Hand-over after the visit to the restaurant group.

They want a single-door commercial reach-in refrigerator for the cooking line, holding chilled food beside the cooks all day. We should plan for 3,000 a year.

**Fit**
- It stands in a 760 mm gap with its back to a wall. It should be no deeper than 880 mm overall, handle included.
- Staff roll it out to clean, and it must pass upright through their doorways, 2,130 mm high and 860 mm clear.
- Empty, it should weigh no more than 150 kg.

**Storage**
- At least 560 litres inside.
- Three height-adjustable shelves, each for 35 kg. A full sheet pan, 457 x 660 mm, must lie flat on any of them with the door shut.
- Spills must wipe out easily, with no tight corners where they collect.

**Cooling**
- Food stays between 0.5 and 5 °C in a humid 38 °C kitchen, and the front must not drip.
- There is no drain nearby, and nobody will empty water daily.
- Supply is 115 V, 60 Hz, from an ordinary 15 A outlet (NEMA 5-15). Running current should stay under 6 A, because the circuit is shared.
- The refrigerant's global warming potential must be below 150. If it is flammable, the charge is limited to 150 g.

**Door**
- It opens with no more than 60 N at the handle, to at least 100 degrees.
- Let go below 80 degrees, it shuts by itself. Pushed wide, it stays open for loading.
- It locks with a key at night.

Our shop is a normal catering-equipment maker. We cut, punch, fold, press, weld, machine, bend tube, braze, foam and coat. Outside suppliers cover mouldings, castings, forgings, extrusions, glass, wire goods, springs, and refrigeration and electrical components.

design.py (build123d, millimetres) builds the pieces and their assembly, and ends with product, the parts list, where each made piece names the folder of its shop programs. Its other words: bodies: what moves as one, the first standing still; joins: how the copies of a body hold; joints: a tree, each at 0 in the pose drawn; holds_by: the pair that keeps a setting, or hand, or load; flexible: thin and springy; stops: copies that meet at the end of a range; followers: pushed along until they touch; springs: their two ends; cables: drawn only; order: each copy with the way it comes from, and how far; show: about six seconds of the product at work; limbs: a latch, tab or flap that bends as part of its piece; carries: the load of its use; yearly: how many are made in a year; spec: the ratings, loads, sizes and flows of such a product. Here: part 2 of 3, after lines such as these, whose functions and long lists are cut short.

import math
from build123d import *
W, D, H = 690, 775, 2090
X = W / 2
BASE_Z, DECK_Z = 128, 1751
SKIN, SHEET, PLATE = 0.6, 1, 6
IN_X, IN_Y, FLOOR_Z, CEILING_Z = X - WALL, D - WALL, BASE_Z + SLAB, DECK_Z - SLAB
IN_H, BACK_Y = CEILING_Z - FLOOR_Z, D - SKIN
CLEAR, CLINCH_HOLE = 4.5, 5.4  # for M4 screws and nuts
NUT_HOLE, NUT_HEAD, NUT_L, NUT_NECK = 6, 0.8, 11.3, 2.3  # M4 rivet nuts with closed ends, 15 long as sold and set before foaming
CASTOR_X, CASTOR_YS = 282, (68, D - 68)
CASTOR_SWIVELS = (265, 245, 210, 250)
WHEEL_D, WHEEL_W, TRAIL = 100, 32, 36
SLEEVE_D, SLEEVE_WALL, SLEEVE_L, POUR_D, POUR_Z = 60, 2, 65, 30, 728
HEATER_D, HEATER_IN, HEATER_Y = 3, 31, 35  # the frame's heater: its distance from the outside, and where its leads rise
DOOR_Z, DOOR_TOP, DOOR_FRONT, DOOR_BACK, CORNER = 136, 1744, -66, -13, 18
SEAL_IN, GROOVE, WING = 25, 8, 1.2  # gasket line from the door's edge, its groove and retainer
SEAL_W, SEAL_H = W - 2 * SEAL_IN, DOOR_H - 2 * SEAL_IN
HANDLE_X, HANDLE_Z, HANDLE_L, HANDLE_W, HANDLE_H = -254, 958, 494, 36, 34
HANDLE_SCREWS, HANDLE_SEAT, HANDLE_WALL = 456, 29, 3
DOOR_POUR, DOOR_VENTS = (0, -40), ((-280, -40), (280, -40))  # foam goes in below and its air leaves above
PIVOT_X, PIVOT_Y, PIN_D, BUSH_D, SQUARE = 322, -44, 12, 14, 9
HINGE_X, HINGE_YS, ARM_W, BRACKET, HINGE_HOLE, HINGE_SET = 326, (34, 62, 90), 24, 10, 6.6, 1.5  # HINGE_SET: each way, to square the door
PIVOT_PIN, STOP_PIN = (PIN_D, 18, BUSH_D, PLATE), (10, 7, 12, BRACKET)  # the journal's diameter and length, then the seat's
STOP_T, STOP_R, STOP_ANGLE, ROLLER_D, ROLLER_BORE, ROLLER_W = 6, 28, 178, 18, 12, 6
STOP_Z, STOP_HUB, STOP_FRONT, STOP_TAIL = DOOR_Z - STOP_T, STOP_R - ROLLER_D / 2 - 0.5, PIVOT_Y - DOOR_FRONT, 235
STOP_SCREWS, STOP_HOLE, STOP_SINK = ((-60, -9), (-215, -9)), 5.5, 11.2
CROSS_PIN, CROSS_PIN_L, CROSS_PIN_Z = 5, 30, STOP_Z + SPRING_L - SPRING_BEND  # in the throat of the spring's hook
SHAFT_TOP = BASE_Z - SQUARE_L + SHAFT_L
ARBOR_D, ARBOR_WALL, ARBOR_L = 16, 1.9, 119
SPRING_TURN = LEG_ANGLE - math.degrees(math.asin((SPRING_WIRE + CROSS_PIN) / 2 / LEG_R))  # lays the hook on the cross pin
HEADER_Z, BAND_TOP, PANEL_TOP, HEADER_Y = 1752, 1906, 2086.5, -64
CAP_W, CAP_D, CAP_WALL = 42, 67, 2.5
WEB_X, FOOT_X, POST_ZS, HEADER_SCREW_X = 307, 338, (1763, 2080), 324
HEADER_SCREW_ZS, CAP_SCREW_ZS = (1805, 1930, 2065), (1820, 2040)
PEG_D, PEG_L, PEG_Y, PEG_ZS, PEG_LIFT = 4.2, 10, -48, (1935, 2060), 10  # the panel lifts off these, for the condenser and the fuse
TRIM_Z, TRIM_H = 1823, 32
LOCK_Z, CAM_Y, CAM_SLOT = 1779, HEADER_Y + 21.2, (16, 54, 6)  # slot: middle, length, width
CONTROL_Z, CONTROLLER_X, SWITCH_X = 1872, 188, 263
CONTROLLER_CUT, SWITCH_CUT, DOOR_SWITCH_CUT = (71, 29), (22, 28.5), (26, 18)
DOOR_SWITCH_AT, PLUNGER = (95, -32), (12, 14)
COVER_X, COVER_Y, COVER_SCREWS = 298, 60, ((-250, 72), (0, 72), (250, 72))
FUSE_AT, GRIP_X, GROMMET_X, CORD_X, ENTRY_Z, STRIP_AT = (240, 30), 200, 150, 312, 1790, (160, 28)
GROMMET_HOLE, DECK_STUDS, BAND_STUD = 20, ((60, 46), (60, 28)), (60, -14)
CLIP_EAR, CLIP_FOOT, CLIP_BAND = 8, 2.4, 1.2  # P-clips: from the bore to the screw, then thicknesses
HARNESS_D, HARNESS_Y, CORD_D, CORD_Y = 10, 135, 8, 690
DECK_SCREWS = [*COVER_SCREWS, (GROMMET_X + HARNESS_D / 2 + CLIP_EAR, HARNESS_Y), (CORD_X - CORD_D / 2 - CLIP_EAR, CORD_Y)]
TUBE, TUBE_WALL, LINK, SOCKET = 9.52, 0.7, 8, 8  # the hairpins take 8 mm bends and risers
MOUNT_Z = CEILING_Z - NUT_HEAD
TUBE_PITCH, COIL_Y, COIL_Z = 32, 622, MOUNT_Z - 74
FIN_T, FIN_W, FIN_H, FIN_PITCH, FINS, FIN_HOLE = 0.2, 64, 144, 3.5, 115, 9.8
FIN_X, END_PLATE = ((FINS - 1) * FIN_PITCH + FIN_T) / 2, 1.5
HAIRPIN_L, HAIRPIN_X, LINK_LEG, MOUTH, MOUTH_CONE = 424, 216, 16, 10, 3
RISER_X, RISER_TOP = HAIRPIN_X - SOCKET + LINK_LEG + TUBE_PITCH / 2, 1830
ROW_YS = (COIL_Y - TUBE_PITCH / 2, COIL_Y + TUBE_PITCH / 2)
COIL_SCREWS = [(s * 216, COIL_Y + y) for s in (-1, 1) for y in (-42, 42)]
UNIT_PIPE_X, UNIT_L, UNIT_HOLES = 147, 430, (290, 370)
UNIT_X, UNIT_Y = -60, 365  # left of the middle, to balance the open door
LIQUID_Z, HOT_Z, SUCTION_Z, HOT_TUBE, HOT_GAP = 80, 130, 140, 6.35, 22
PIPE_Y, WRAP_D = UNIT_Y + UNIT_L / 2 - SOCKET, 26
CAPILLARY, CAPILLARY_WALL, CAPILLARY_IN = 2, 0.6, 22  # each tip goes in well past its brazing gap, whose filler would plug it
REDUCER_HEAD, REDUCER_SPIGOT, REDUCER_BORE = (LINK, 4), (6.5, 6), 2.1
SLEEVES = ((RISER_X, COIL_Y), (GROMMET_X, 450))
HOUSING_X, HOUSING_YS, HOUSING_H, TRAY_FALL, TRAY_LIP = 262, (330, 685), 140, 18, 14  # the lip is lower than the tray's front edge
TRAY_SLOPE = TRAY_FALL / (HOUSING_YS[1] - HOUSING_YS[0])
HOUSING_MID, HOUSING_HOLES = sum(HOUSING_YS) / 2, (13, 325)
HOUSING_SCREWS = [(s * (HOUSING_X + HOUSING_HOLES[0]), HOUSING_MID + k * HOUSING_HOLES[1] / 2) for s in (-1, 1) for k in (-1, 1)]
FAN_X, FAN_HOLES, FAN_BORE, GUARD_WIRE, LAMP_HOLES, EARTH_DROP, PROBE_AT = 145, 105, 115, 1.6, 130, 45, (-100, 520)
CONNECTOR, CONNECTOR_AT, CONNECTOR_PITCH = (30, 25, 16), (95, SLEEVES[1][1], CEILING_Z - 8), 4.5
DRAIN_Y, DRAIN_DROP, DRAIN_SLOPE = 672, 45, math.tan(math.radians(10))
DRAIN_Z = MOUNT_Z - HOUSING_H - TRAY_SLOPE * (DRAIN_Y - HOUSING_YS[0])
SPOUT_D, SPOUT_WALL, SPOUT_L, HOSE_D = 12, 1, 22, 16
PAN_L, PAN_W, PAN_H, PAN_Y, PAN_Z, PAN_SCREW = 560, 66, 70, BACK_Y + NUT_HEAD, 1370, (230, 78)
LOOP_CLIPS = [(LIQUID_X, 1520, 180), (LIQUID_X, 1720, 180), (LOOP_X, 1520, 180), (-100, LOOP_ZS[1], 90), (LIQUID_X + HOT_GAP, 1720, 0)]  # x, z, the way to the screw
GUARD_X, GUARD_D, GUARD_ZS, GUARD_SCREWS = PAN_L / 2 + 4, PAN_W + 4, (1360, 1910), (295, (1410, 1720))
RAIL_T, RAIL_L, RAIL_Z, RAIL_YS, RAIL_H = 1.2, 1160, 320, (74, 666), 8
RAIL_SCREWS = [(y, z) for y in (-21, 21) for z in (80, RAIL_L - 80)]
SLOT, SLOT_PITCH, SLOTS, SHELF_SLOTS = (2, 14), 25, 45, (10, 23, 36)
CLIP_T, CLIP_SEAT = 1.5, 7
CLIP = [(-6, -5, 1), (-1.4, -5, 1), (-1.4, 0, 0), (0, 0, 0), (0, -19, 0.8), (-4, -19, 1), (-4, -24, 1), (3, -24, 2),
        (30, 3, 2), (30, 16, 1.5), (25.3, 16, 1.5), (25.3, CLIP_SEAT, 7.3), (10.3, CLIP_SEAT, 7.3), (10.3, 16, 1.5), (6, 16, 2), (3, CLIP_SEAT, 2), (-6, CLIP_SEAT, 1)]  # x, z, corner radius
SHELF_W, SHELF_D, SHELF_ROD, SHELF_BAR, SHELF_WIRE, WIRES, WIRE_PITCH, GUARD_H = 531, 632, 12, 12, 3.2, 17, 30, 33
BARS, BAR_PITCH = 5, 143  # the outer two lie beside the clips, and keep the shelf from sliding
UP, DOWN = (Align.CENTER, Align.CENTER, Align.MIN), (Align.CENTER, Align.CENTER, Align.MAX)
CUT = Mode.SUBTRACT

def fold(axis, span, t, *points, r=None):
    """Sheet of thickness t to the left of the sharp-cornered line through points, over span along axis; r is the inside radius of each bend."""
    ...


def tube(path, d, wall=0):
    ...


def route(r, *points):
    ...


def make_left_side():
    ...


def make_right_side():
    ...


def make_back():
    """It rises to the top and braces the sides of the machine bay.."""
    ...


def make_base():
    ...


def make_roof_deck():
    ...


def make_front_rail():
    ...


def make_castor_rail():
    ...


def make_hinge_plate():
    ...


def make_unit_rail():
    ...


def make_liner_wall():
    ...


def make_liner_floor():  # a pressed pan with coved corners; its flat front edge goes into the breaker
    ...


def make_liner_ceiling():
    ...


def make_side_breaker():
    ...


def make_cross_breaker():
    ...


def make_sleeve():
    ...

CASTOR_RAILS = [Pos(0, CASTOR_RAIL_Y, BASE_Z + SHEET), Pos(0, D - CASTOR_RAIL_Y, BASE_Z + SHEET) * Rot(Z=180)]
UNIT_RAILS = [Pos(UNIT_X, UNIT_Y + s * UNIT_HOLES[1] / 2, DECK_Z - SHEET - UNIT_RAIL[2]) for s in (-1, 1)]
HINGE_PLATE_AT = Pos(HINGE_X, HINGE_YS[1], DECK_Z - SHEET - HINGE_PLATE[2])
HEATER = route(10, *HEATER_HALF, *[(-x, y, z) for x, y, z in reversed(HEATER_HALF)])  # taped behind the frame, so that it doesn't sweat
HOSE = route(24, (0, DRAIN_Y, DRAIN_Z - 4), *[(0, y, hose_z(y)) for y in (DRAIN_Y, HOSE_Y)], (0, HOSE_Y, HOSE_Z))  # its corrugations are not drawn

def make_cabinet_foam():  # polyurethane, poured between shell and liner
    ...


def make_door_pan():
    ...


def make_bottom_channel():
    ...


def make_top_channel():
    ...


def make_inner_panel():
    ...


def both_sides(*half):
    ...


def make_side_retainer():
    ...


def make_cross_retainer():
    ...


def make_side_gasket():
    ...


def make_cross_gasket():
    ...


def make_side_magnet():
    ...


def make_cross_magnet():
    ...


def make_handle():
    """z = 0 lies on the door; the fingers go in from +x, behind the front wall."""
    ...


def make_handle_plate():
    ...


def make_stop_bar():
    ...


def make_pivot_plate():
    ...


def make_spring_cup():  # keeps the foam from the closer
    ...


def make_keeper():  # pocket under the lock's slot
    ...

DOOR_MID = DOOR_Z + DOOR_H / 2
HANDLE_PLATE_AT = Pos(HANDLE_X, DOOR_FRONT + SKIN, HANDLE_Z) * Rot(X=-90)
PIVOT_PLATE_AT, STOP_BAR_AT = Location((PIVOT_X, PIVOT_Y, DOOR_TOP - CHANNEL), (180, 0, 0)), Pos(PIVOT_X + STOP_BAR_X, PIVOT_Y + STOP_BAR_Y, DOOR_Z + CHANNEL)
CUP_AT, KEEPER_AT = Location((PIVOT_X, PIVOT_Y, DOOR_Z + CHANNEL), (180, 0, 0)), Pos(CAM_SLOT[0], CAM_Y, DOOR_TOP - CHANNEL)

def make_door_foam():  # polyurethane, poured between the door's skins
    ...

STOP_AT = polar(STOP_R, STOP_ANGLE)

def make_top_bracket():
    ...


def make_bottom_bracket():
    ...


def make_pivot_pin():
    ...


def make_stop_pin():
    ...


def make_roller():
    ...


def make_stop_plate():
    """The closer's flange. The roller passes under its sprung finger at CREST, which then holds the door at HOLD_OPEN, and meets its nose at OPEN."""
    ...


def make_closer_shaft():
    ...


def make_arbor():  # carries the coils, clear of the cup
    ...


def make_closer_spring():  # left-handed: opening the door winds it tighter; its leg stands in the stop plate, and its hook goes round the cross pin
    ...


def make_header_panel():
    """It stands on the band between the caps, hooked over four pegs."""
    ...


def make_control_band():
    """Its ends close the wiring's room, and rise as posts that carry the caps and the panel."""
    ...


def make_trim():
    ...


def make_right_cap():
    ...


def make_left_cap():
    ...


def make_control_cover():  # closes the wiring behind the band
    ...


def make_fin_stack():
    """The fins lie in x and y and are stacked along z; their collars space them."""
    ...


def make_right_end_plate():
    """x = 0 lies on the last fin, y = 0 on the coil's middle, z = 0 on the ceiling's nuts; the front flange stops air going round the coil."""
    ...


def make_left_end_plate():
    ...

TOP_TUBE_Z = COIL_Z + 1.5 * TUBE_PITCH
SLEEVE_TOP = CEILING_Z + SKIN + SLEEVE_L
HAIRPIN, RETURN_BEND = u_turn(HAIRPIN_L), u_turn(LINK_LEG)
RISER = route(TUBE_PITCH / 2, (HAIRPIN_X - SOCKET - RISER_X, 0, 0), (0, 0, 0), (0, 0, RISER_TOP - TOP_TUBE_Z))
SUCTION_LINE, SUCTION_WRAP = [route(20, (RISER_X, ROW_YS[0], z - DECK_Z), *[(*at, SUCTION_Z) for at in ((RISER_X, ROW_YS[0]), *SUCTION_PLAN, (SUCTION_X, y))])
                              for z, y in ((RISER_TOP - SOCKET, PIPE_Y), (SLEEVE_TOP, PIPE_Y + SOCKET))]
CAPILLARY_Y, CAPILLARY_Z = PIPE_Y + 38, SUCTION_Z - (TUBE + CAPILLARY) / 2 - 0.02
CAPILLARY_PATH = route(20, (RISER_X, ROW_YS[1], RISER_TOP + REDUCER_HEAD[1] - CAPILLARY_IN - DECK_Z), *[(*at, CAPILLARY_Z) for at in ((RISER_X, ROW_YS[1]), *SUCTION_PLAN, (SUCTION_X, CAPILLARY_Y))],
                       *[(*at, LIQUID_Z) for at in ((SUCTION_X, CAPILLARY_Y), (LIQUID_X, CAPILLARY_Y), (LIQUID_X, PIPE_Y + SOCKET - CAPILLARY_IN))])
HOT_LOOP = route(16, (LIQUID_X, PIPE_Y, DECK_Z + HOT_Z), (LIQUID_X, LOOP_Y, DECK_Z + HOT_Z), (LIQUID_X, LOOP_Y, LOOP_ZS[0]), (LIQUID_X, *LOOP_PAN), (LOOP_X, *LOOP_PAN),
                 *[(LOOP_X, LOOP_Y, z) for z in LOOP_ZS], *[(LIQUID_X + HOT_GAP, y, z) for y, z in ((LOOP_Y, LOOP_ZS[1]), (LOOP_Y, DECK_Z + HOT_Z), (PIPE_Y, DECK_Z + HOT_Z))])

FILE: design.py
def make_hairpin():
    """Laced in with play, it is expanded by a bullet into fins and end plates; a die then sizes its mouths back to the brazing gap of the bends and risers."""
    legs = [(0, TUBE), (MOUTH, TUBE), (MOUTH + MOUTH_CONE, FIN_HOLE), (HAIRPIN_L - MOUTH_CONE, FIN_HOLE), (HAIRPIN_L, TUBE)]  # x, outside diameter
    with BuildPart() as hairpin:
        with BuildSketch(), Locations((0, TUBE_PITCH / 2)):
            Polygon(*[(x, d / 2) for x, d in legs], *[(x, d / 2 - TUBE_WALL * TUBE / d) for x, d in reversed(legs)], align=None)
        revolve(axis=Axis((0, TUBE_PITCH / 2, 0), (1, 0, 0)))
        mirror(about=Plane.XZ)
        add(tube(HAIRPIN.edges().filter_by(GeomType.CIRCLE)[0], TUBE, TUBE_WALL))
    return hairpin.part


def make_return_bend():
    return tube(RETURN_BEND, LINK, TUBE_WALL)


def make_riser():
    return tube(RISER, LINK, TUBE_WALL)


def make_suction_line():
    return tube(SUCTION_LINE, TUBE, TUBE_WALL)


def make_suction_wrap():
    with BuildPart() as wrap:
        add(tube(SUCTION_WRAP, WRAP_D, (WRAP_D - TUBE) / 2 - 0.02))
        add(tube(CAPILLARY_PATH, CAPILLARY + 0.6), mode=CUT)
    return wrap.part


def make_hot_gas_loop():  # lies in the pan and dries it
    return tube(HOT_LOOP, HOT_TUBE, TUBE_WALL)


def make_capillary():
    return tube(CAPILLARY_PATH, CAPILLARY, CAPILLARY_WALL)


def make_reducer():  # takes the capillary into the inlet riser
    with BuildPart() as reducer:
        for (d, length), side in ((REDUCER_HEAD, UP), (REDUCER_SPIGOT, DOWN)):
            Cylinder(d / 2, length, align=side)
        Hole(REDUCER_BORE / 2)
    return reducer.part


def make_fan_housing():
    """z = 0 lies on the ceiling's nuts. With its sides welded on, its bottom is the drip tray, which falls to the spout."""
    (front, back), low = HOUSING_YS, -HOUSING_H
    with BuildPart() as housing:
        add(fold("x", (-HOUSING_X, HOUSING_X), SKIN, (front, -1), (front, low), (back, low - TRAY_FALL), (back, low - TRAY_FALL + TRAY_LIP)))
        with BuildSketch(Plane.XZ.offset(-front)), Locations((0, low / 2)):
            with GridLocations(2 * FAN_X, 0, 2, 1):
                Circle(FAN_BORE / 2)
                with GridLocations(FAN_HOLES, FAN_HOLES, 2, 2):
                    Circle(CLEAR / 2)
            Circle(6.2)
            with Locations((-LAMP_HOLES / 2, 0), (LAMP_HOLES / 2, 0), (0, -EARTH_DROP)):
                Circle(CLEAR / 2)
        extrude(amount=-SKIN, mode=CUT)
        with Locations(Location((0, DRAIN_Y, DRAIN_Z - MOUNT_Z), (-math.degrees(math.atan(TRAY_SLOPE)), 0, 0))):
            Hole(SPOUT_D / 2 - SPOUT_WALL, 5)
    return housing.part


def make_right_housing_side():
    with BuildPart() as side:
        add(fold("y", [y - HOUSING_MID for y in HOUSING_YS], SKIN, (24, 0), (0, 0), (0, -HOUSING_H - TRAY_FALL)))
        split(bisect_by=Plane((0, 0, -HOUSING_H - TRAY_FALL / 2), z_dir=(0, TRAY_SLOPE, 1)))
        with Locations((HOUSING_HOLES[0], 0)), GridLocations(0, HOUSING_HOLES[1], 1, 2):
            Hole(CLEAR / 2, 5)
    return side.part


def make_left_housing_side():
    return make_right_housing_side().mirror(Plane.YZ)


def make_spout():
    with BuildPart() as spout:
        Cylinder(SPOUT_D / 2, 2 * SPOUT_L)
        Hole(SPOUT_D / 2 - SPOUT_WALL)
        split(bisect_by=Plane((0, 0, 0), z_dir=(0, -TRAY_SLOPE, -1)))
    return spout.part


def make_condensate_pan():
    with BuildPart() as pan:
        add(fold("x", (-PAN_L / 2, PAN_L / 2), SKIN, (0, PAN_SCREW[1] + 8), (0, 0), (PAN_W, 0), (PAN_W, PAN_H)))
        with BuildSketch(Plane.XZ), Locations((0, PAN_SCREW[1])), GridLocations(2 * PAN_SCREW[0], 0, 2, 1):
            Circle(CLEAR / 2)
        extrude(amount=-SKIN, mode=CUT)
    return pan.part


def make_pan_end():
    with BuildPart() as end:
        Box(PAN_H, PAN_W, SKIN, align=UP)
    return end.part


def make_rear_guard():
    """It covers the pan and the hot gas loop, and keeps them off the wall; air rises through it from the slots."""
    (low, top), (x, zs) = GUARD_ZS, GUARD_SCREWS
    with BuildPart() as guard:
        add(fold("z", (0, top - low), SHEET, *both_sides((-x - 8, 0), (-GUARD_X - SHEET, 0), (-GUARD_X - SHEET, GUARD_D - SHEET))))
        with BuildSketch(Plane.XZ):
            with Locations([(s * x, z - low) for s in (-1, 1) for z in zs]):
                Circle(CLEAR / 2)
            with Locations((0, PAN_Z + PAN_H + 30 - low)), GridLocations(22, 0, 24, 1):
                SlotOverall(70, 10, rotation=90)
        extrude(amount=-GUARD_D, mode=CUT)
    return guard.part



def make_shelf_rail():
    with BuildPart() as rail:
        add(fold("z", (0, RAIL_L), RAIL_T, (0, 28), (0, 11), (RAIL_H, 11), (RAIL_H, -11), (0, -11), (0, -28)))
        with BuildSketch(Plane.YZ):
            with Locations([(0, SLOT_PITCH * (k + 1)) for k in range(SLOTS)]):
                Rectangle(*SLOT, align=(Align.CENTER, Align.MIN))
            with Locations(RAIL_SCREWS):
                Circle(CLEAR / 2)
        extrude(amount=RAIL_H + RAIL_T, mode=CUT)
    return rail.part


def make_shelf_clip():
    """x = 0 is the rail's face and y = 0 the lower edge of the slot that it hooks over."""
    with BuildPart() as clip:
        with BuildSketch():
            with BuildLine():
                FilletPolyline(*[p[:2] for p in CLIP], radius=[p[2] for p in CLIP], close=True)
            make_face()
        extrude(amount=CLIP_T, dir=(0, 0, 1))
    return clip.part


SHELF_FRAME = route(16, (0.25, SHELF_D / 2), *[(sx * SHELF_W / 2, sy * SHELF_D / 2) for sx, sy in ((1, 1), (1, -1), (-1, -1), (-1, 1))], (-0.25, SHELF_D / 2))
WIRE_Z, WIRE_BACK = (SHELF_ROD + SHELF_WIRE) / 2 - 0.02, SHELF_D / 2 + 7  # the welds set down a little
SHELF_WIRE_PATH = route(5, (0, -SHELF_D / 2 - 3, 0), (0, WIRE_BACK, 0), (0, WIRE_BACK, GUARD_H + 3 - WIRE_Z))
BAR_Z = (SHELF_ROD - SHELF_BAR) / 2
BAR_PLACES = [*[Pos(0, (k - BARS // 2) * BAR_PITCH, BAR_Z) for k in range(BARS)], Pos(0, WIRE_BACK - WIRE_Z + BAR_Z, GUARD_H)]


def make_shelf_frame():  # the butt weld that closes it at the back is drawn as a gap
    return tube(SHELF_FRAME, SHELF_ROD)


def make_shelf_bar():
    with BuildPart() as bar:
        Cylinder(SHELF_BAR / 2, SHELF_W - SHELF_ROD, rotation=(0, 90, 0))
    return bar.part


def make_shelf_wire():  # the raised back end keeps food out of the air's way
    return tube(SHELF_WIRE_PATH, SHELF_WIRE)


# ---- Bought parts

def screw(d, length, head, high, shape="pan"):
    with BuildPart() as part:
        if shape == "hex":
            with BuildSketch():
                RegularPolygon(head / 2, 6, major_radius=False)
            extrude(amount=high)
        elif shape == "countersunk":
            Cone(d / 2, head / 2, high, align=DOWN)
        else:
            Cylinder(head / 2, high, align=UP)
            fillet(part.edges().sort_by(Axis.Z)[-1], 0.55 * high)
            with Locations((0, 0, high)), PolarLocations(0, 3 if shape == "button" else 2, angular_range=180):
                Box(0.6 * d if shape == "button" else d, 0.35 * d if shape == "button" else 0.22 * d, high, mode=CUT)
        Cylinder(d / 2, length, align=DOWN)
        chamfer(part.edges().sort_by(Axis.Z)[0], 0.12 * d)
    return part.part


def ring(bore, outside, high, sides=0):
    with BuildPart() as part:
        with BuildSketch():
            RegularPolygon(outside / 2, sides, major_radius=False) if sides else Circle(outside / 2)
            if bore:
                Circle(bore / 2, mode=CUT)
        extrude(amount=high)
    return part.part


def flanged(bore, body, length, flange, high):
    """A bush whose flange stands on z = 0."""
    with BuildPart() as part:
        Cylinder(flange / 2, high, align=UP)
        Cylinder(body / 2, length, align=DOWN)
        Hole(bore / 2)
    return part.part


def make_rivet_nut():
    """z = 0 is the top of its head. It has its length as set; the collar behind the sheet is not drawn"""
    with BuildPart() as nut:
        Cylinder(4.5, NUT_HEAD, align=DOWN)
        Cylinder(NUT_HOLE / 2, NUT_HEAD + NUT_L, align=DOWN)
        Hole(2, NUT_L - 1)
        Hole(2.35, NUT_NECK)
    return nut.part


def make_castor_head():
    with BuildPart() as head:
        Cylinder(24, 7, align=DOWN)
        Cylinder(6, 25, align=UP)  # M12 stem
        Cylinder(6, 10, align=DOWN)
        with Locations((0, 0, -9.9)):  # the king pin's riveted end
            Cylinder(8.5, 2, align=DOWN)
    return head.part


AXLE_Z = WHEEL_D / 2 - BASE_Z


def castor_fork(brake):
    with BuildPart() as fork:
        with BuildSketch(Plane.XY.offset(-7.2)):
            Circle(25)
            Rectangle(46, WHEEL_W + 9)
            Circle(6.1, mode=CUT)
        extrude(amount=-2.5)
        with BuildSketch(*[Plane.XZ.offset(s * (WHEEL_W / 2 + 3.25)) for s in (-1, 1)]):
            with Locations((0, -8.45)):
                Rectangle(46, 2.5)
            with Locations((TRAIL, AXLE_Z)):
                Circle(12)
            make_hull()
        extrude(amount=1.25, both=True)
        with Locations(Location((TRAIL, 0, AXLE_Z), (90, 0, 0))):
            Cylinder(4, WHEEL_W + 9)
            with Locations((0, 0, WHEEL_W / 2 + 7), (0, 0, -WHEEL_W / 2 - 7)):
                Cylinder(7, 5)
        if brake:  # the pedal, released
            with Locations((TRAIL + 15, 0, AXLE_Z + WHEEL_D / 2 + 4)):
                Box(80, WHEEL_W + 5, 2.5)
    return fork.part


def make_castor_wheel():
    with BuildPart() as wheel, Locations(Location((TRAIL, 0, AXLE_Z), (90, 0, 0))):
        Cylinder(WHEEL_D / 2, WHEEL_W)
        fillet(wheel.edges().filter_by(GeomType.CIRCLE), 6)
        Cylinder(37, WHEEL_W, mode=CUT)
        Cylinder(37, WHEEL_W / 2)
        Cylinder(9, WHEEL_W + 3.6)
        Cylinder(4.1, 2 * WHEEL_W, mode=CUT)
    return wheel.part

UNIT_FRONT, UNIT_FAN_AT, POT_Y = -UNIT_L / 2, (0, -115, 140), 37


def make_unit_frame():
    """Tray, finned condenser, shroud and guarded fan motor; air goes in at -y."""
    with BuildPart() as frame:
        add(fold("y", (UNIT_FRONT, -UNIT_FRONT), 2, (-160, 0), (-128, 0), (-128, 18), (128, 18), (128, 0), (160, 0)))
        with GridLocations(*UNIT_HOLES, 2, 2):
            Hole(4.25, 5)
        with Locations((0, UNIT_FRONT + 48, 20)):
            Box(240, 80, 240, align=UP)
        with Locations((0, UNIT_FRONT + 8, 140)), GridLocations(6, 0, 38, 1):
            Box(3, 8, 230, mode=CUT)
        with Locations(Location(UNIT_FAN_AT, (-90, 0, 0))):
            Cylinder(106, 34)
            Cylinder(104, 40, mode=CUT)
            Cylinder(3, 30)
            with Locations((0, 0, 15)):
                Cylinder(38, 45, align=UP)
                for r in range(49, 100, 11):
                    add(ring(2 * r - 2, 2 * r + 2, 2))
                with PolarLocations(0, 2, 45, 180):
                    Box(210, 14, 3, align=UP)
    return frame.part


def impeller(d, hub, high, bore):
    with BuildPart() as fan:
        with PolarLocations(0, 5), Locations(Location((d / 4, 0, 0), (32, 0, 0))):
            Box(d / 2, 1.8 * high, 1.5)
        Cylinder(d / 2, 2 * high, mode=Mode.INTERSECT)
        Cylinder(hub / 2, high)
        Hole(bore / 2)
    return fan.part


def make_unit_compressor():
    with BuildPart() as compressor:
        with BuildSketch(Plane((0, POT_Y, 36))):
            SlotOverall(205, 160)
        extrude(amount=180)
        fillet(compressor.edges().group_by(Axis.Z)[0] + compressor.edges().group_by(Axis.Z)[-1], 30)
        with Locations((0, POT_Y, 34.5)):  # foot plate on four rubber feet
            Box(195, 150, 3)
        with Locations((0, POT_Y, 20)), GridLocations(173, 128, 2, 2):
            Cylinder(10, 18, align=UP)
        with Locations((0, POT_Y + 80, 116)):  # the terminal box's shelf, with the earth tab
            Box(62, 52, 8)
    return compressor.part


def make_start_relay():
    """Relay, overload and terminals under their cover."""
    with BuildPart() as relay, Locations((0, POT_Y + 93, 148)):
        Box(62, 26, 56)
    return relay.part

def unit_pipe(start, side, d, takes):
    """A pipe of the unit that ends in a brazing socket at its back; a filter-drier stands before the capillary."""
    with BuildPart() as pipe:
        add(tube(route(12, start, (side, *start[1:]), (side, UNIT_L / 2 - 12, start[2])), d, TUBE_WALL))
        with Locations(Location((side, UNIT_L / 2, start[2]), (90, 0, 0))):
            Cylinder(d / 2 + 0.75, 12, align=UP)
            Cylinder(takes / 2 + 0.05, 12 if takes == CAPILLARY else SOCKET, align=UP, mode=CUT)
            Cylinder(takes / 2 - 0.4, 12, align=UP, mode=CUT)
            if takes == CAPILLARY:
                add(Pos(Z=130) * ring(d - 0.2, 20, 90))
    return pipe.part


def make_process_tube():
    """The circuit is tested, evacuated and charged through it; then it is pinched and brazed shut."""
    with BuildPart() as pipe:
        add(tube(route(12, (102.5, POT_Y, 175), (130, POT_Y, 175), (130, POT_Y, 260)), HOT_TUBE, TUBE_WALL))
        with Locations((130, POT_Y, 260)):
            Cone(HOT_TUBE / 2, 1, 8, align=UP)
    return pipe.part


def make_fan_frame():
    """120 x 38 axial fan: z = 0 is the inlet face."""
    with BuildPart() as frame:
        with BuildSketch(Plane.XY, Plane.XY.offset(33)):
            RectangleRounded(120, 120, 6)
        extrude(amount=5)
        Cylinder(59.8, 38, align=UP)
        Hole(FAN_BORE / 2)
        with Locations((0, 0, 33)):
            Cylinder(32, 5, align=UP)
            with PolarLocations(44, 3, 90):
                Box(28, 5, 5, align=UP)
        Cylinder(2, 33, align=UP)
        with GridLocations(FAN_HOLES, FAN_HOLES, 2, 2):
            Hole(2.15)
    return frame.part


def snap_in(cut, depth, bezel):
    """A panel unit's case: the bezel stands on z = 0, and wedges at both ends catch behind the sheet."""
    with BuildPart() as case:
        Box(*bezel, align=UP)
        fillet(case.edges().filter_by(Axis.Z), 1.5)
        Box(cut[0] - 0.3, cut[1] - 0.3, depth, align=DOWN)
        with BuildSketch(Plane.XZ):
            Polygon(*both_sides((cut[0] / 2 + 0.5, -SHEET - 0.1), (cut[0] / 2 - 0.2, -10)), align=None)
        extrude(amount=cut[1] / 5, both=True)
    return case.part


DISPLAY, DISPLAY_X, BEZEL = (48, 21, 1), -9, (80, 37, 4)


def make_controller():
    with BuildPart() as controller:
        add(snap_in(CONTROLLER_CUT, 60, BEZEL))
        with Locations((DISPLAY_X, 0, BEZEL[2])):
            Box(*DISPLAY, align=DOWN, mode=CUT)
        with Locations((26, 2, BEZEL[2])), GridLocations(9, 11, 2, 2):  # keys
            Cylinder(3, 1, align=UP)
        with Locations((0, 0, -60)), GridLocations(7, 14, 6, 2):  # terminals
            Hole(1.6, 3)
    return controller.part


def make_display():
    with BuildPart() as display:
        Box(*DISPLAY, align=DOWN)
    return display.part


def make_switch_housing():
    with BuildPart() as housing:
        add(snap_in(SWITCH_CUT[::-1], 17, (31, 25, 2.2)))
        Box(26.2, 20.3, 12, mode=CUT)
        with Locations((5, 0, -17)), GridLocations(10, 11, 2, 2):  # 6.3 mm tabs
            Box(0.8, 6.3, 9, align=DOWN)
        Cylinder(0.65, 21.2, rotation=(90, 0, 0), mode=CUT)
    return housing.part


def make_switch_rocker():
    with BuildPart() as rocker:
        with BuildSketch(Plane.XZ):
            Circle(12.9)
            Polygon((0, 3), (13, 6.7), (13, -0.5), (0, -2), (-13, -2), (-13, 3), align=None, mode=Mode.INTERSECT)
        extrude(amount=10, both=True)
        Cylinder(0.6, 21.1, rotation=(90, 0, 0))
    return rocker.part


def make_door_switch():
    with BuildPart() as switch:
        add(snap_in(DOOR_SWITCH_CUT, 24, (30, 22, 1)))
        Box(PLUNGER[0] + 0.2, PLUNGER[1] + 0.2, 32, mode=CUT)
        with Locations((0, 0, -24)), GridLocations(12, 0, 2, 1):
            Box(0.8, 4.8, 7, align=DOWN)
    return switch.part


def make_door_switch_plunger():
    """The door's edge meets its ramp."""
    y = PLUNGER[1] / 2
    with BuildPart() as plunger:
        with BuildSketch(Plane.YZ):
            Polygon((-y, 7), (y - 2, 0), (y, 0), (y, 20), (-y, 20), align=None)
        extrude(amount=PLUNGER[0] / 2, both=True)
    return plunger.part


def make_lock_barrel():
    with BuildPart() as barrel:
        Cylinder(9.5, 20, align=DOWN)
        Box(19, 16, 40, mode=Mode.INTERSECT)
        Cylinder(11.5, 2.5, align=UP)
        chamfer(barrel.edges().group_by(Axis.Z)[-1], 1)
        Hole(6.55)
    return barrel.part


def make_lock_plug():
    with BuildPart() as plug:
        with Locations((0, 0, 2.5)):
            Cylinder(6.5, 22.7, align=DOWN)
            Box(2.3, 7.8, 32, mode=CUT)  # keyway
        with BuildSketch(Plane.XY.offset(-20.2)), Locations((18.5, 0)):  # the cam, unlocked
            SlotOverall(53, 16)
        extrude(amount=-2)
        with Locations((0, 0, -25.7)):
            add(ring(0, 8, 3.5, 6))
    return plug.part


def make_sleeve_foam():
    with BuildPart() as foam:
        Cylinder(SLEEVE_D / 2 - SLEEVE_WALL, SLEEVE_L, align=UP)
        with GridLocations(0, TUBE_PITCH, 1, 2):
            Hole(LINK / 2)
    return foam.part


def make_fan_guard():
    with BuildPart() as guard:
        with BuildSketch():
            for r in range(57, 0, -7):
                Circle(r + GUARD_WIRE)
                Circle(r, mode=CUT)
            with PolarLocations(0, 2, 45, 180):
                SlotCenterToCenter(FAN_HOLES * math.sqrt(2), 8)
            with GridLocations(FAN_HOLES, FAN_HOLES, 2, 2):
                Circle(CLEAR / 2, mode=CUT)
        extrude(amount=GUARD_WIRE)
    return guard.part


def make_lamp():
    with BuildPart() as lamp:
        Box(110, 32, 18, align=UP)
        fillet(lamp.edges().group_by(Axis.Z)[-1], 6)
        Box(LAMP_HOLES + 16, 20, 3, align=UP)
        Cylinder(6, 6, align=DOWN)  # the leads' gland
        with GridLocations(LAMP_HOLES, 0, 2, 1):
            Hole(CLEAR / 2)
    return lamp.part


def make_probe():
    with BuildPart() as probe:
        with BuildSketch(), Locations((-8, 0)):
            SlotOverall(26, 10)
        extrude(amount=1)
        Hole(CLEAR / 2)
        with Locations((-23, 0, 3.5)):
            Cylinder(3, 30, rotation=(0, 90, 0))
    return probe.part


def make_strip_housing():
    with BuildPart() as housing:
        Box(29, 5, 2.5, align=UP)
        with GridLocations(8, 0, 4, 1):
            Box(7, 16.5, 6.4, align=UP)
            with Locations((0, -5), (0, 5)):
                Cylinder(3, 13, align=UP)
            with Locations((0, 0, 3.4)):
                Cylinder(2.2, 17, rotation=(90, 0, 0), mode=CUT)
        with GridLocations(16, 0, 2, 1):
            Hole(1.35)
    return housing.part


def make_strip_tubes():
    with BuildPart() as tubes, Locations((0, 6.25, 3.4)), GridLocations(8, 0, 4, 1):
        add(Rot(X=90) * ring(2.8, 4.4, 12.5))
    return tubes.part


def make_ring_terminal():
    with BuildPart() as terminal:
        with BuildSketch(), Locations((4, 0)):
            SlotOverall(16, 8)
        extrude(amount=0.8)
        Hole(2.15)
        with Locations((13, 0, 2.8)):
            Cylinder(2.8, 10, rotation=(0, 90, 0))
    return terminal.part


def make_cord_grip():
    with BuildPart() as grip:
        Cylinder(6.9, SHEET + 0.1, align=DOWN)
        with Locations((0, 0, -SHEET - 0.1)):
            Cone(6.1, 7.5, 9.7, align=DOWN)
        Box(20, 12.4, 30, mode=Mode.INTERSECT)
        Cylinder(8.5, 7.2, align=UP)
        Hole(4)
    return grip.part


def make_fuse_holder():
    with BuildPart() as holder:
        Cylinder(7.5, 12, align=UP)  # the cap, which takes the fuse out with it
        Cylinder(6.25, 30, align=DOWN)
        with Locations((0, 0, -SHEET - 0.1)):
            Cone(6.1, 6.9, 8, align=DOWN)
        with Locations((0, 0, -30)), GridLocations(8, 0, 2, 1):
            Box(0.8, 4.8, 7, align=DOWN)
    return holder.part


def p_clip(d):
    """The screw stands at the origin; what it holds runs along y."""
    with BuildPart() as clip:
        with Locations((5, 0)):
            Box(d / 2 + CLIP_EAR + 5, 10, CLIP_FOOT, align=(Align.MAX, Align.CENTER, Align.MIN))
        Hole(2.2)
        with Locations(Location((-d / 2 - CLIP_EAR, 0, d / 2 + CLIP_BAND), (90, 0, 0))):
            Cylinder(d / 2 + CLIP_BAND, 10)
            Cylinder(d / 2, 10, mode=CUT)
    return clip.part


def make_connector():  # plug, socket and holder, drawn as one
    with BuildPart() as connector:
        Box(*CONNECTOR)
        with Locations([Location((s * CONNECTOR[0] / 2, 0, 0), (0, 90, 0)) for s in (-1, 1)]), GridLocations(0, CONNECTOR_PITCH, 1, 5):
            Cylinder(1.2, 10, mode=CUT)
    return connector.part


def make_grommet():
    with BuildPart() as grommet:
        add(flanged(15, GROMMET_HOLE, SHEET, 24, 2))
        with Locations((0, 0, -SHEET)):
            Cone(GROMMET_HOLE / 2 - 0.5, GROMMET_HOLE / 2 + 0.8, 2, align=DOWN)
        Hole(7.5)
    return grommet.part


def make_plug_body():
    with BuildPart() as body:
        Box(27, 26, 26, align=UP)
        fillet(body.edges().filter_by(Axis.Z), 6)
        with Locations((0, 0, 26)):
            Cone(7, 5, 20, align=UP)
    return body.part


def make_plug_contacts():  # NEMA 5-15P
    with BuildPart() as contacts:
        with Locations((-5.2, -6.35), (-5.2, 6.35)):
            Box(6.35, 1.52, 17.5, align=DOWN)
        with Locations((6.7, 0)):
            Cylinder(2.38, 20.6, align=DOWN)
    return contacts.part


# ---- Places

def facing(at, way):
    """A place whose z points along way."""
    return Location(at, {"+x": (0, 90, 0), "-x": (0, -90, 0), "+y": (-90, 0, 0), "-y": (90, 0, 0), "+z": (0, 0, 0), "-z": (180, 0, 0)}[way])


def frame_places(w, h, y, z):
    """The two upright and the two level sides of a mitred frame."""
    return [[Pos(0, y, z) * Rot(Y=a) * Pos(reach / 2, 0, 0) for a in angles] for reach, angles in ((w, (0, 180)), (h, (90, 270)))]


BREAKERS = frame_places(2 * IN_X, IN_H, 0, FLOOR_Z + IN_H / 2)
SEALS = frame_places(SEAL_W, SEAL_H, DOOR_BACK + WING, DOOR_MID)
CASTORS = [Location((s * CASTOR_X, y, BASE_Z), (0, 0, a)) for (y, s), a in zip([(y, s) for y in CASTOR_YS for s in (-1, 1)], CASTOR_SWIVELS)]
RAILS = [Location((s * (IN_X - NUT_HEAD), y, RAIL_Z), (0, 0, 90 + 90 * s)) for s in (-1, 1) for y in RAIL_YS]
SHELVES = [Pos(0, sum(RAIL_YS) / 2, RAIL_Z + k * SLOT_PITCH + CLIP_SEAT + SHELF_ROD / 2) for k in SHELF_SLOTS]
RAIL_SEATS = [at * facing((0, y, z), "+x") for at in RAILS for y, z in RAIL_SCREWS]
COIL_SEATS, HOUSING_SEATS, PROBE_SEATS = [[facing((*at, MOUNT_Z), "-z") for at in holes] for holes in (COIL_SCREWS, HOUSING_SCREWS, [PROBE_AT])]
PAN_SEATS = [facing((s * PAN_SCREW[0], PAN_Y, PAN_Z + PAN_SCREW[1]), "+y") for s in (-1, 1)]
GUARD_SEATS = [facing((s * GUARD_SCREWS[0], PAN_Y, z), "+y") for s in (-1, 1) for z in GUARD_SCREWS[1]]
LOOP_SEATS = [facing((x, PAN_Y, z), "+y") * Rot(Z=-way) * Pos(X=HOT_TUBE / 2 + CLIP_EAR) for x, z, way in LOOP_CLIPS]
WRAP_SEAT = facing((0, BACK_Y - SKIN - NUT_HEAD, DECK_Z + SUCTION_Z), "-y") * Rot(Z=90) * Pos(X=WRAP_D / 2 + CLIP_EAR)
BACK_SEATS = [*PAN_SEATS, *GUARD_SEATS, *LOOP_SEATS, WRAP_SEAT]
DECK_SEATS = [Pos(*at, DECK_Z + NUT_HEAD) for at in DECK_SCREWS]
NUT_SEATS = [*RAIL_SEATS, *COIL_SEATS, *HOUSING_SEATS, *PROBE_SEATS, *DECK_SEATS, *BACK_SEATS]
HEADER_SEATS = [facing((s * HEADER_SCREW_X, 0, z), "+y") for z in HEADER_SCREW_ZS for s in (-1, 1)]
UNIT, PIVOT = Pos(UNIT_X, UNIT_Y, DECK_Z), Pos(PIVOT_X, PIVOT_Y)
FAN_Z = MOUNT_Z - HOUSING_H / 2
FANS, LAMP = [facing((s * FAN_X, HOUSING_YS[0] + SKIN, FAN_Z), "+y") for s in (1, -1)], facing((0, HOUSING_YS[0], FAN_Z), "-y")
EARTHS = [*[Pos(*at, DECK_Z) for at in DECK_STUDS], Pos(*BAND_STUD, HEADER_Z + SHEET), facing((0, HOUSING_YS[0] + SKIN, FAN_Z - EARTH_DROP), "+y")]
CONTROLLER, LOCK = facing((CONTROLLER_X, HEADER_Y, CONTROL_Z), "-y"), facing((0, HEADER_Y, LOCK_Z), "-y")
SWITCH = facing((SWITCH_X, HEADER_Y, CONTROL_Z), "-y") * Rot(Z=90)
SPRING = PIVOT * Location((0, 0, STOP_Z), (0, 0, SPRING_TURN + 180))
ROLLER = PIVOT * Pos(*STOP_AT, BASE_Z + 1)
PLUG_AT = Vector(CORD_X - 200, D + 40, 13.5)
PLUG = facing(PLUG_AT, "+x")
HAIRPINS = [Location((HAIRPIN_X, y, COIL_Z + s * TUBE_PITCH), (90, 0, 180)) for y in ROW_YS for s in (1, -1)]
RETURN_BENDS = [*[Location((HAIRPIN_X - SOCKET, y, COIL_Z), (90, 0, 0)) for y in ROW_YS], Pos(HAIRPIN_X - SOCKET, COIL_Y, COIL_Z - 1.5 * TUBE_PITCH)]
FAN_BOLTS = [at * Pos(x * FAN_HOLES / 2, y * FAN_HOLES / 2) for x in (-1, 1) for at in FANS for y in (-1, 1)]

if __name__ == "__main__":
    hinge_screw, bush = screw(6, 20, 10, 4, "hex"), flanged(PIN_D, BUSH_D, 8, 20, 1)
    front_rail, castor_rail, unit_rail, sleeve, sleeve_foam = make_front_rail(), make_castor_rail(), make_unit_rail(), make_sleeve(), make_sleeve_foam()
    castor_head, castor_wheel, braked_fork, plain_fork = make_castor_head(), make_castor_wheel(), castor_fork(True), castor_fork(False)
    hairpin, return_bend, riser, rail, clip = make_hairpin(), make_return_bend(), make_riser(), make_shelf_rail(), make_shelf_clip()
    shelf_frame, shelf_bar, shelf_wire, nut = make_shelf_frame(), make_shelf_bar(), make_shelf_wire(), ring(4, 7, 3.2, 6)
    m4_screw, rivet_nut, lock_nut, grommet = screw(4, 12, 8, 3.1), make_rivet_nut(), ring(4, 7, 5, 6), make_grommet()
    sheet_screw, clip_screw = screw(4, 8, 8, 3.1), screw(4, 10, 8, 3.1)  # they end short of the rivet nuts' closed ends
    assembly = Compound(children=[
        Pos(Z=BASE_Z) * make_left_side(),  # Left side-1
        Pos(Z=BASE_Z) * make_right_side(),  # Right side-1
        Pos(0, BACK_Y, BASE_Z) * make_back(),  # Back-1
        Pos(Z=BASE_Z) * make_base(),  # Base-1
        Pos(Z=DECK_Z) * make_roof_deck(),  # Roof deck-1
        Pos(Z=BASE_Z + SHEET) * front_rail,  # Front rail-1
        Pos(Z=DECK_Z - SHEET) * Rot(Y=180) * front_rail,  # Front rail-2
        *[at * castor_rail for at in CASTOR_RAILS],  # Castor rail
        *[at * unit_rail for at in UNIT_RAILS],  # Unit rail
        HINGE_PLATE_AT * make_hinge_plate(),  # Hinge plate-1
        Pos(Z=FLOOR_Z) * make_liner_wall(),  # Liner wall-1
        Pos(Z=FLOOR_Z) * make_liner_floor(),  # Liner floor-1
        Pos(Z=CEILING_Z) * make_liner_ceiling(),  # Liner ceiling-1
        *[at * rivet_nut for at in NUT_SEATS],  # Rivet nut
        tube(HEATER, HEATER_D),  # Frame heater-1
        *[at * make_side_breaker() for at in BREAKERS[0]],  # Side breaker
        *[at * make_cross_breaker() for at in BREAKERS[1]],  # Cross breaker
        *[Pos(*at, CEILING_Z + SKIN) * sleeve for at in SLEEVES],  # Sleeve
        *[Pos(*at, CEILING_Z + SKIN) * sleeve_foam for at in SLEEVES],  # Sleeve foam
        make_cabinet_foam(),  # Cabinet foam-1
        facing((0, BACK_Y, POUR_Z), "+y") * ring(0, 60, 0.3),  # Pour patch-1
        *[at * castor_head for at in CASTORS[:2]],  # Front castor head
        *[at * braked_fork for at in CASTORS[:2]],  # Front castor fork
        *[at * castor_wheel for at in CASTORS[:2]],  # Front castor wheel
        *[at * castor_head for at in CASTORS[2:]],  # Rear castor head
        *[at * plain_fork for at in CASTORS[2:]],  # Rear castor fork
        *[at * castor_wheel for at in CASTORS[2:]],  # Rear castor wheel
        Pos(Z=DOOR_Z) * make_door_pan(),  # Door pan-1
        Pos(Z=DOOR_Z) * make_bottom_channel(),  # Bottom channel-1
        Pos(Z=DOOR_TOP) * make_top_channel(),  # Top channel-1
        Pos(0, DOOR_BACK, DOOR_MID) * make_inner_panel(),  # Inner panel-1
        *[at * make_side_retainer() for at in SEALS[0]],  # Side retainer

        *[at * make_cross_retainer() for at in SEALS[1]],  # Cross retainer
        *[at * make_side_gasket() for at in SEALS[0]],  # Side gasket
        *[at * make_cross_gasket() for at in SEALS[1]],  # Cross gasket
        *[at * make_side_magnet() for at in SEALS[0]],  # Side magnet
        *[at * make_cross_magnet() for at in SEALS[1]],  # Cross magnet
        facing((HANDLE_X, DOOR_FRONT, HANDLE_Z), "-y") * make_handle(),  # Handle-1
        *[facing((HANDLE_X, DOOR_FRONT - HANDLE_SEAT, HANDLE_Z + s * HANDLE_SCREWS / 2), "-y") * screw(5, 35, 9.5, 3.7) for s in (-1, 1)],  # Handle screw, thread lock
        HANDLE_PLATE_AT * make_handle_plate(),  # Handle plate-1
        PIVOT_PLATE_AT * make_pivot_plate(),  # Pivot plate-1
        CUP_AT * make_spring_cup(),  # Spring cup-1

        KEEPER_AT * make_keeper(),  # Keeper-1
        make_door_foam(),  # Door foam-1
        Pos(*DOOR_POUR, DOOR_Z - 0.3) * ring(0, 36, 0.3),  # Door patch-1
        STOP_BAR_AT * make_stop_bar(),  # Stop bar-1
        PIVOT * Pos(Z=DOOR_TOP) * bush,  # Pivot bush-1
        PIVOT * facing((0, 0, STOP_Z), "-z") * bush,  # Pivot bush-2
        PIVOT * Pos(Z=STOP_Z) * make_stop_plate(),  # Stop plate-1
        *[PIVOT * facing((*at, STOP_Z), "-z") * screw(5, 16, STOP_SINK, 3.1, "countersunk") for at in STOP_SCREWS],  # Stop screw, thread lock
        PIVOT * facing((0, 0, SHAFT_TOP), "-z") * make_closer_shaft(),  # Closer shaft-1
        PIVOT * Pos(Z=CROSS_PIN_Z - CROSS_PIN / 2 - 0.25 - ARBOR_L) * make_arbor(),  # Arbor-1
        SPRING * make_closer_spring(),  # Closer spring-1
        PIVOT * facing((-CROSS_PIN_L / 2, 0, CROSS_PIN_Z), "+x") * ring(3, CROSS_PIN, CROSS_PIN_L),  # Cross pin-1
        PIVOT * Pos(Z=BASE_Z) * ring(PIN_D, 18, 1),  # Thrust washer-1
        PIVOT * Pos(Z=BASE_Z - BRACKET) * make_bottom_bracket(),  # Bottom bracket-1
        PIVOT * Pos(*STOP_AT, BASE_Z - BRACKET) * make_stop_pin(),  # Stop pin-1
        ROLLER * make_roller(),  # Roller-1
        ROLLER * Rot(X=180) * flanged(STOP_PIN[0], ROLLER_BORE, ROLLER_W, 18, 1),  # Roller bush-1
        PIVOT * facing((0, 0, BASE_Z - BRACKET), "-z") * ring(5.3, 15, 1.2),  # Shaft washer-1
        PIVOT * facing((0, 0, BASE_Z - BRACKET - 1.2), "-z") * screw(5, 10, 9.5, 2.75, "button"),  # Shaft screw, thread lock-1
        PIVOT * Pos(Z=DECK_Z) * make_top_bracket(),  # Top bracket-1
        PIVOT * facing((0, 0, DECK_Z + PLATE), "-z") * make_pivot_pin(),  # Pivot pin-1
        *[Pos(HINGE_X, y, DECK_Z + PLATE) * ring(6.4, 12, 1.6) for y in HINGE_YS],  # Hinge washer
        *[facing((HINGE_X, y, z), way) * hinge_screw for z, way in ((BASE_Z - BRACKET, "-z"), (DECK_Z + PLATE + 1.6, "+z")) for y in HINGE_YS],  # Hinge screw, thread lock
        Pos(Z=BAND_TOP) * make_header_panel(),  # Header panel-1
        Pos(Z=HEADER_Z) * make_control_band(),  # Control band-1
        Location(Plane((0, HEADER_Y, TRIM_Z), (0, 0, 1), (1, 0, 0))) * make_trim(),  # Trim-1
        Pos(CAP_W - X, 0, HEADER_Z) * make_left_cap(),  # Left cap-1
        Pos(X - CAP_W, 0, HEADER_Z) * make_right_cap(),  # Right cap-1
        *[facing((s * (WEB_X - SHEET), HEADER_Y / 2, z), way) * screw(4.2, 32, 8, 3.4) for s, way in ((-1, "+x"), (1, "-x")) for z in CAP_SCREW_ZS],  # Cap screw
        *[at * facing((0, 0, -SHEET), "-z") * flanged(4, CLINCH_HOLE, 0.9, 7.9, 2) for at in HEADER_SEATS],  # Clinch nut
        *[at * Pos(Z=SKIN) * screw(4, 6, 8, 3.1) for at in HEADER_SEATS],  # Header screw
        *[facing((s * WEB_X, PEG_Y, z), way) * ring(3, PEG_D, PEG_L) for s, way in ((-1, "+x"), (1, "-x")) for z in PEG_ZS],  # Panel peg
        CONTROLLER * make_controller(),  # Controller-1
        CONTROLLER * Pos(DISPLAY_X, 0, BEZEL[2]) * make_display(),  # Controller display-1
        SWITCH * make_switch_housing(),  # Power switch-1
        SWITCH * make_switch_rocker(),  # Power switch rocker-1
        facing((*DOOR_SWITCH_AT, HEADER_Z), "-z") * make_door_switch(),  # Door switch-1
        Pos(*DOOR_SWITCH_AT, DOOR_TOP) * make_door_switch_plunger(),  # Door switch plunger-1
        LOCK * make_lock_barrel(),  # Lock barrel-1
        LOCK * make_lock_plug(),  # Lock plug-1
        LOCK * Pos(Z=-SHEET - 3) * ring(19, 22, 3, 6),  # Lock nut-1
        Pos(Z=DECK_Z) * make_control_cover(),  # Control cover-1
        *[at * Pos(Z=SHEET) * sheet_screw for at in DECK_SEATS[:3]],  # Cover screw
        DECK_SEATS[3] * p_clip(HARNESS_D),  # Harness clip-1
        DECK_SEATS[4] * Rot(Z=180) * p_clip(CORD_D),  # P-clip-1
        WRAP_SEAT * p_clip(WRAP_D),  # Suction clip-1
        *[at * p_clip(HOT_TUBE) for at in LOOP_SEATS],  # Loop clip
        *[at * Pos(Z=CLIP_FOOT) * clip_screw for at in (*DECK_SEATS[3:], WRAP_SEAT, *LOOP_SEATS)],  # Clip screw
        Pos(*FUSE_AT, BAND_TOP + SHEET) * make_fuse_holder(),  # Fuse holder-1
        facing((GRIP_X, COVER_Y + SHEET, ENTRY_Z), "+y") * make_cord_grip(),  # Cord grip-1
        facing((GROMMET_X, COVER_Y + SHEET, ENTRY_Z), "+y") * grommet,  # Grommet-1
        Pos(0, HEATER_Y, DECK_Z) * grommet,  # Grommet-2
        facing((CORD_X, BACK_Y, ENTRY_Z), "+y") * grommet,  # Grommet-3
        Pos(*STRIP_AT, DECK_Z) * make_strip_housing(),  # Terminal strip-1
        Pos(*STRIP_AT, DECK_Z) * make_strip_tubes(),  # Terminal strip tubes-1
        *[Pos(STRIP_AT[0] + x, STRIP_AT[1], DECK_Z + 6.4) * screw(2.2, 9.5, 4.2, 1.8) for x in (-8, 8)],  # Strip screw
        *[at * Pos(Z=-SHEET) * ring(0, 4, 12) for at in EARTHS[:3]],  # Earth stud
        EARTHS[3] * facing((0, 0, -SKIN), "-z") * m4_screw,  # Earth screw-1
        *[at * make_ring_terminal() for at in EARTHS],  # Earth terminal
        *[at * Pos(Z=0.8) * ring(4.1, 7.6, 0.9) for at in EARTHS],  # Earth washer
        *[at * Pos(Z=1.7) * nut for at in EARTHS],  # Earth nut
        PLUG * make_plug_body(),  # Mains plug-1
        PLUG * make_plug_contacts(),  # Mains plug contacts-1
        UNIT * make_unit_frame(),  # Condenser-1
        UNIT * facing(UNIT_FAN_AT, "-y") * impeller(200, 48, 22, 6.2),  # Condenser fan-1
        UNIT * make_unit_compressor(),  # Compressor-1
        UNIT * make_start_relay(),  # Start relay-1
        UNIT * unit_pipe((-102.5, POT_Y, HOT_Z), HOT_GAP - UNIT_PIPE_X, HOT_TUBE, HOT_TUBE),  # Discharge pipe-1
        UNIT * unit_pipe((-120, UNIT_FRONT + 38, HOT_Z), -UNIT_PIPE_X, HOT_TUBE, HOT_TUBE),  # Condenser inlet-1
        UNIT * unit_pipe((-120, UNIT_FRONT + 38, LIQUID_Z), -UNIT_PIPE_X, HOT_TUBE, CAPILLARY),  # Liquid line-1
        UNIT * unit_pipe((102.5, POT_Y, SUCTION_Z), UNIT_PIPE_X, TUBE, TUBE),  # Suction pipe-1
        UNIT * make_process_tube(),  # Process tube-1
        *[UNIT * Pos(x * UNIT_HOLES[0] / 2, y * UNIT_HOLES[1] / 2, 2) * screw(8, 12, 13, 5.3, "hex") for x in (-1, 1) for y in (-1, 1)],  # Unit screw, thread lock
        Location(Plane((-FIN_X, COIL_Y, COIL_Z), (0, 1, 0), (1, 0, 0))) * make_fin_stack(),  # Fin stack-1
        Pos(-FIN_X, COIL_Y, MOUNT_Z) * make_left_end_plate(),  # Left end plate-1
        Pos(FIN_X, COIL_Y, MOUNT_Z) * make_right_end_plate(),  # Right end plate-1
        *[at * hairpin for at in HAIRPINS],  # Hairpin
        *[at * return_bend for at in RETURN_BENDS],  # Return bend
        *[Pos(RISER_X, y, TOP_TUBE_Z) * riser for y in ROW_YS],  # Riser
        Pos(RISER_X, ROW_YS[1], RISER_TOP) * make_reducer(),  # Reducer-1
        Pos(Z=DECK_Z) * make_capillary(),  # Capillary-1
        Pos(Z=DECK_Z) * make_suction_line(),  # Suction line-1
        Pos(Z=DECK_Z) * make_suction_wrap(),  # Suction wrap-1
        Pos(RISER_X, ROW_YS[1], SLEEVE_TOP) * ring(LINK + 0.04, WRAP_D, DECK_Z + CAPILLARY_Z - 20 - SLEEVE_TOP),  # Inlet wrap-1
        make_hot_gas_loop(),  # Hot gas loop-1
        *[at * Pos(Z=END_PLATE) * sheet_screw for at in COIL_SEATS],  # Coil screw
        Pos(Z=MOUNT_Z) * make_fan_housing(),  # Fan housing-1
        Pos(-HOUSING_X, HOUSING_MID, MOUNT_Z) * make_left_housing_side(),  # Left housing side-1
        Pos(HOUSING_X, HOUSING_MID, MOUNT_Z) * make_right_housing_side(),  # Right housing side-1
        Pos(CONNECTOR_AT) * make_connector(),  # Housing connector-1
        *[at * Pos(Z=SKIN) * sheet_screw for at in HOUSING_SEATS],  # Housing screw
        *[at * make_fan_frame() for at in FANS],  # Evaporator fan
        *[at * Pos(Z=18.3) * impeller(112, 64, 29, 4.2) for at in FANS],  # Evaporator fan rotor
        *[at * Pos(Z=-SKIN - GUARD_WIRE) * make_fan_guard() for at in FANS],  # Fan guard
        *[at * facing((0, 0, -SKIN - GUARD_WIRE), "-z") * screw(4, 16, 8, 3.1) for at in FAN_BOLTS],  # Fan screw
        *[at * Pos(Z=5) * lock_nut for at in FAN_BOLTS],  # Fan nut
        LAMP * make_lamp(),  # LED lamp-1
        *[LAMP * Pos(s * LAMP_HOLES / 2, 0, 3) * m4_screw for s in (-1, 1)],  # Lamp screw
        *[LAMP * facing((s * LAMP_HOLES / 2, 0, -SKIN), "-z") * lock_nut for s in (-1, 1)],  # Lamp nut
        PROBE_SEATS[0] * make_probe(),  # Air probe-1
        PROBE_SEATS[0] * Pos(Z=1) * sheet_screw,  # Probe screw-1
        Pos(0, DRAIN_Y, DRAIN_Z) * make_spout(),  # Spout-1
        tube(HOSE, HOSE_D, (HOSE_D - SPOUT_D) / 2 + 0.2),  # Drain hose-1
        Pos(0, PAN_Y, PAN_Z) * make_condensate_pan(),  # Condensate pan-1
        *[facing((s * PAN_L / 2, PAN_Y + PAN_W / 2, PAN_Z + PAN_H / 2), way) * make_pan_end() for s, way in ((-1, "-x"), (1, "+x"))],  # Pan end
        *[at * Pos(Z=SKIN) * sheet_screw for at in PAN_SEATS],  # Pan screw
        Pos(0, PAN_Y, GUARD_ZS[0]) * make_rear_guard(),  # Rear guard-1
        *[at * Pos(Z=SHEET) * sheet_screw for at in GUARD_SEATS],  # Guard screw
        *[at * rail for at in RAILS],  # Shelf rail
        *[at * Pos(Z=RAIL_T) * sheet_screw for at in RAIL_SEATS],  # Rail screw
        *[at * facing((RAIL_H + RAIL_T, CLIP_T / 2, k * SLOT_PITCH), "-y") * clip for k in SHELF_SLOTS for at in RAILS],  # Shelf clip
        *[at * shelf_frame for at in SHELVES],  # Shelf frame
        *[at * place * shelf_bar for at in SHELVES for place in BAR_PLACES],  # Shelf bar
        *[at * Pos((k - WIRES // 2) * WIRE_PITCH, 0, WIRE_Z) * shelf_wire for at in SHELVES for k in range(WIRES)],  # Shelf wire
    ])


# ---- The product

def copies(name, last, first=1):
    return [f"{name}-{k}" for k in range(first, last + 1)]


def made(name, material, finish, **more):
    return name, {"folder": name.lower().replace(" ", "_"), "material": material, "finish": finish, **more}


def unit(title, *parts):
    return [(name, {"bought": title, "material": material, "finish": finish, "grams": grams, **(more[0] if more else {})}) for name, material, finish, grams, *more in parts]

def thread(male, d, pitch, z0, z1):
    return {"threads": [{"male": male, "d": d, "pitch": pitch, "from": [0, 0, z0], "to": [0, 0, z1]}]}


def put(names, *path, **more):
    names = [names] if isinstance(names, str) else names
    return {"put": names, "path": list(path), **more} if path else {"put": names, **more}


def wire(colour, d, *points):
    """A cable through square corners."""
    p, through = [Vector(q) for q in points], []
    for k, (a, b) in enumerate(zip(p, p[1:])):
        way, room = (b - a).normalized(), min(2 * d + 2, (b - a).length / 3)
        through += [["cabinet", tuple(at), tuple(way)] for at in (a + way * room * (k > 0), b - way * room * (k < len(p) - 2))]
    return {"d": d, "finish": f"{colour} plastic", "through": through}


def pole(k, side):
    """Out of pole k of the terminal strip, to the front (-1) or the back (1)."""
    x, y = STRIP_AT[0] + 8 * k - 20, STRIP_AT[1]
    return (x, y + side * 5, DECK_Z + 3.4), (x, y + side * 18, DECK_Z + 3.4), (x, y + side * 18, DECK_Z + 22 + 3 * k)
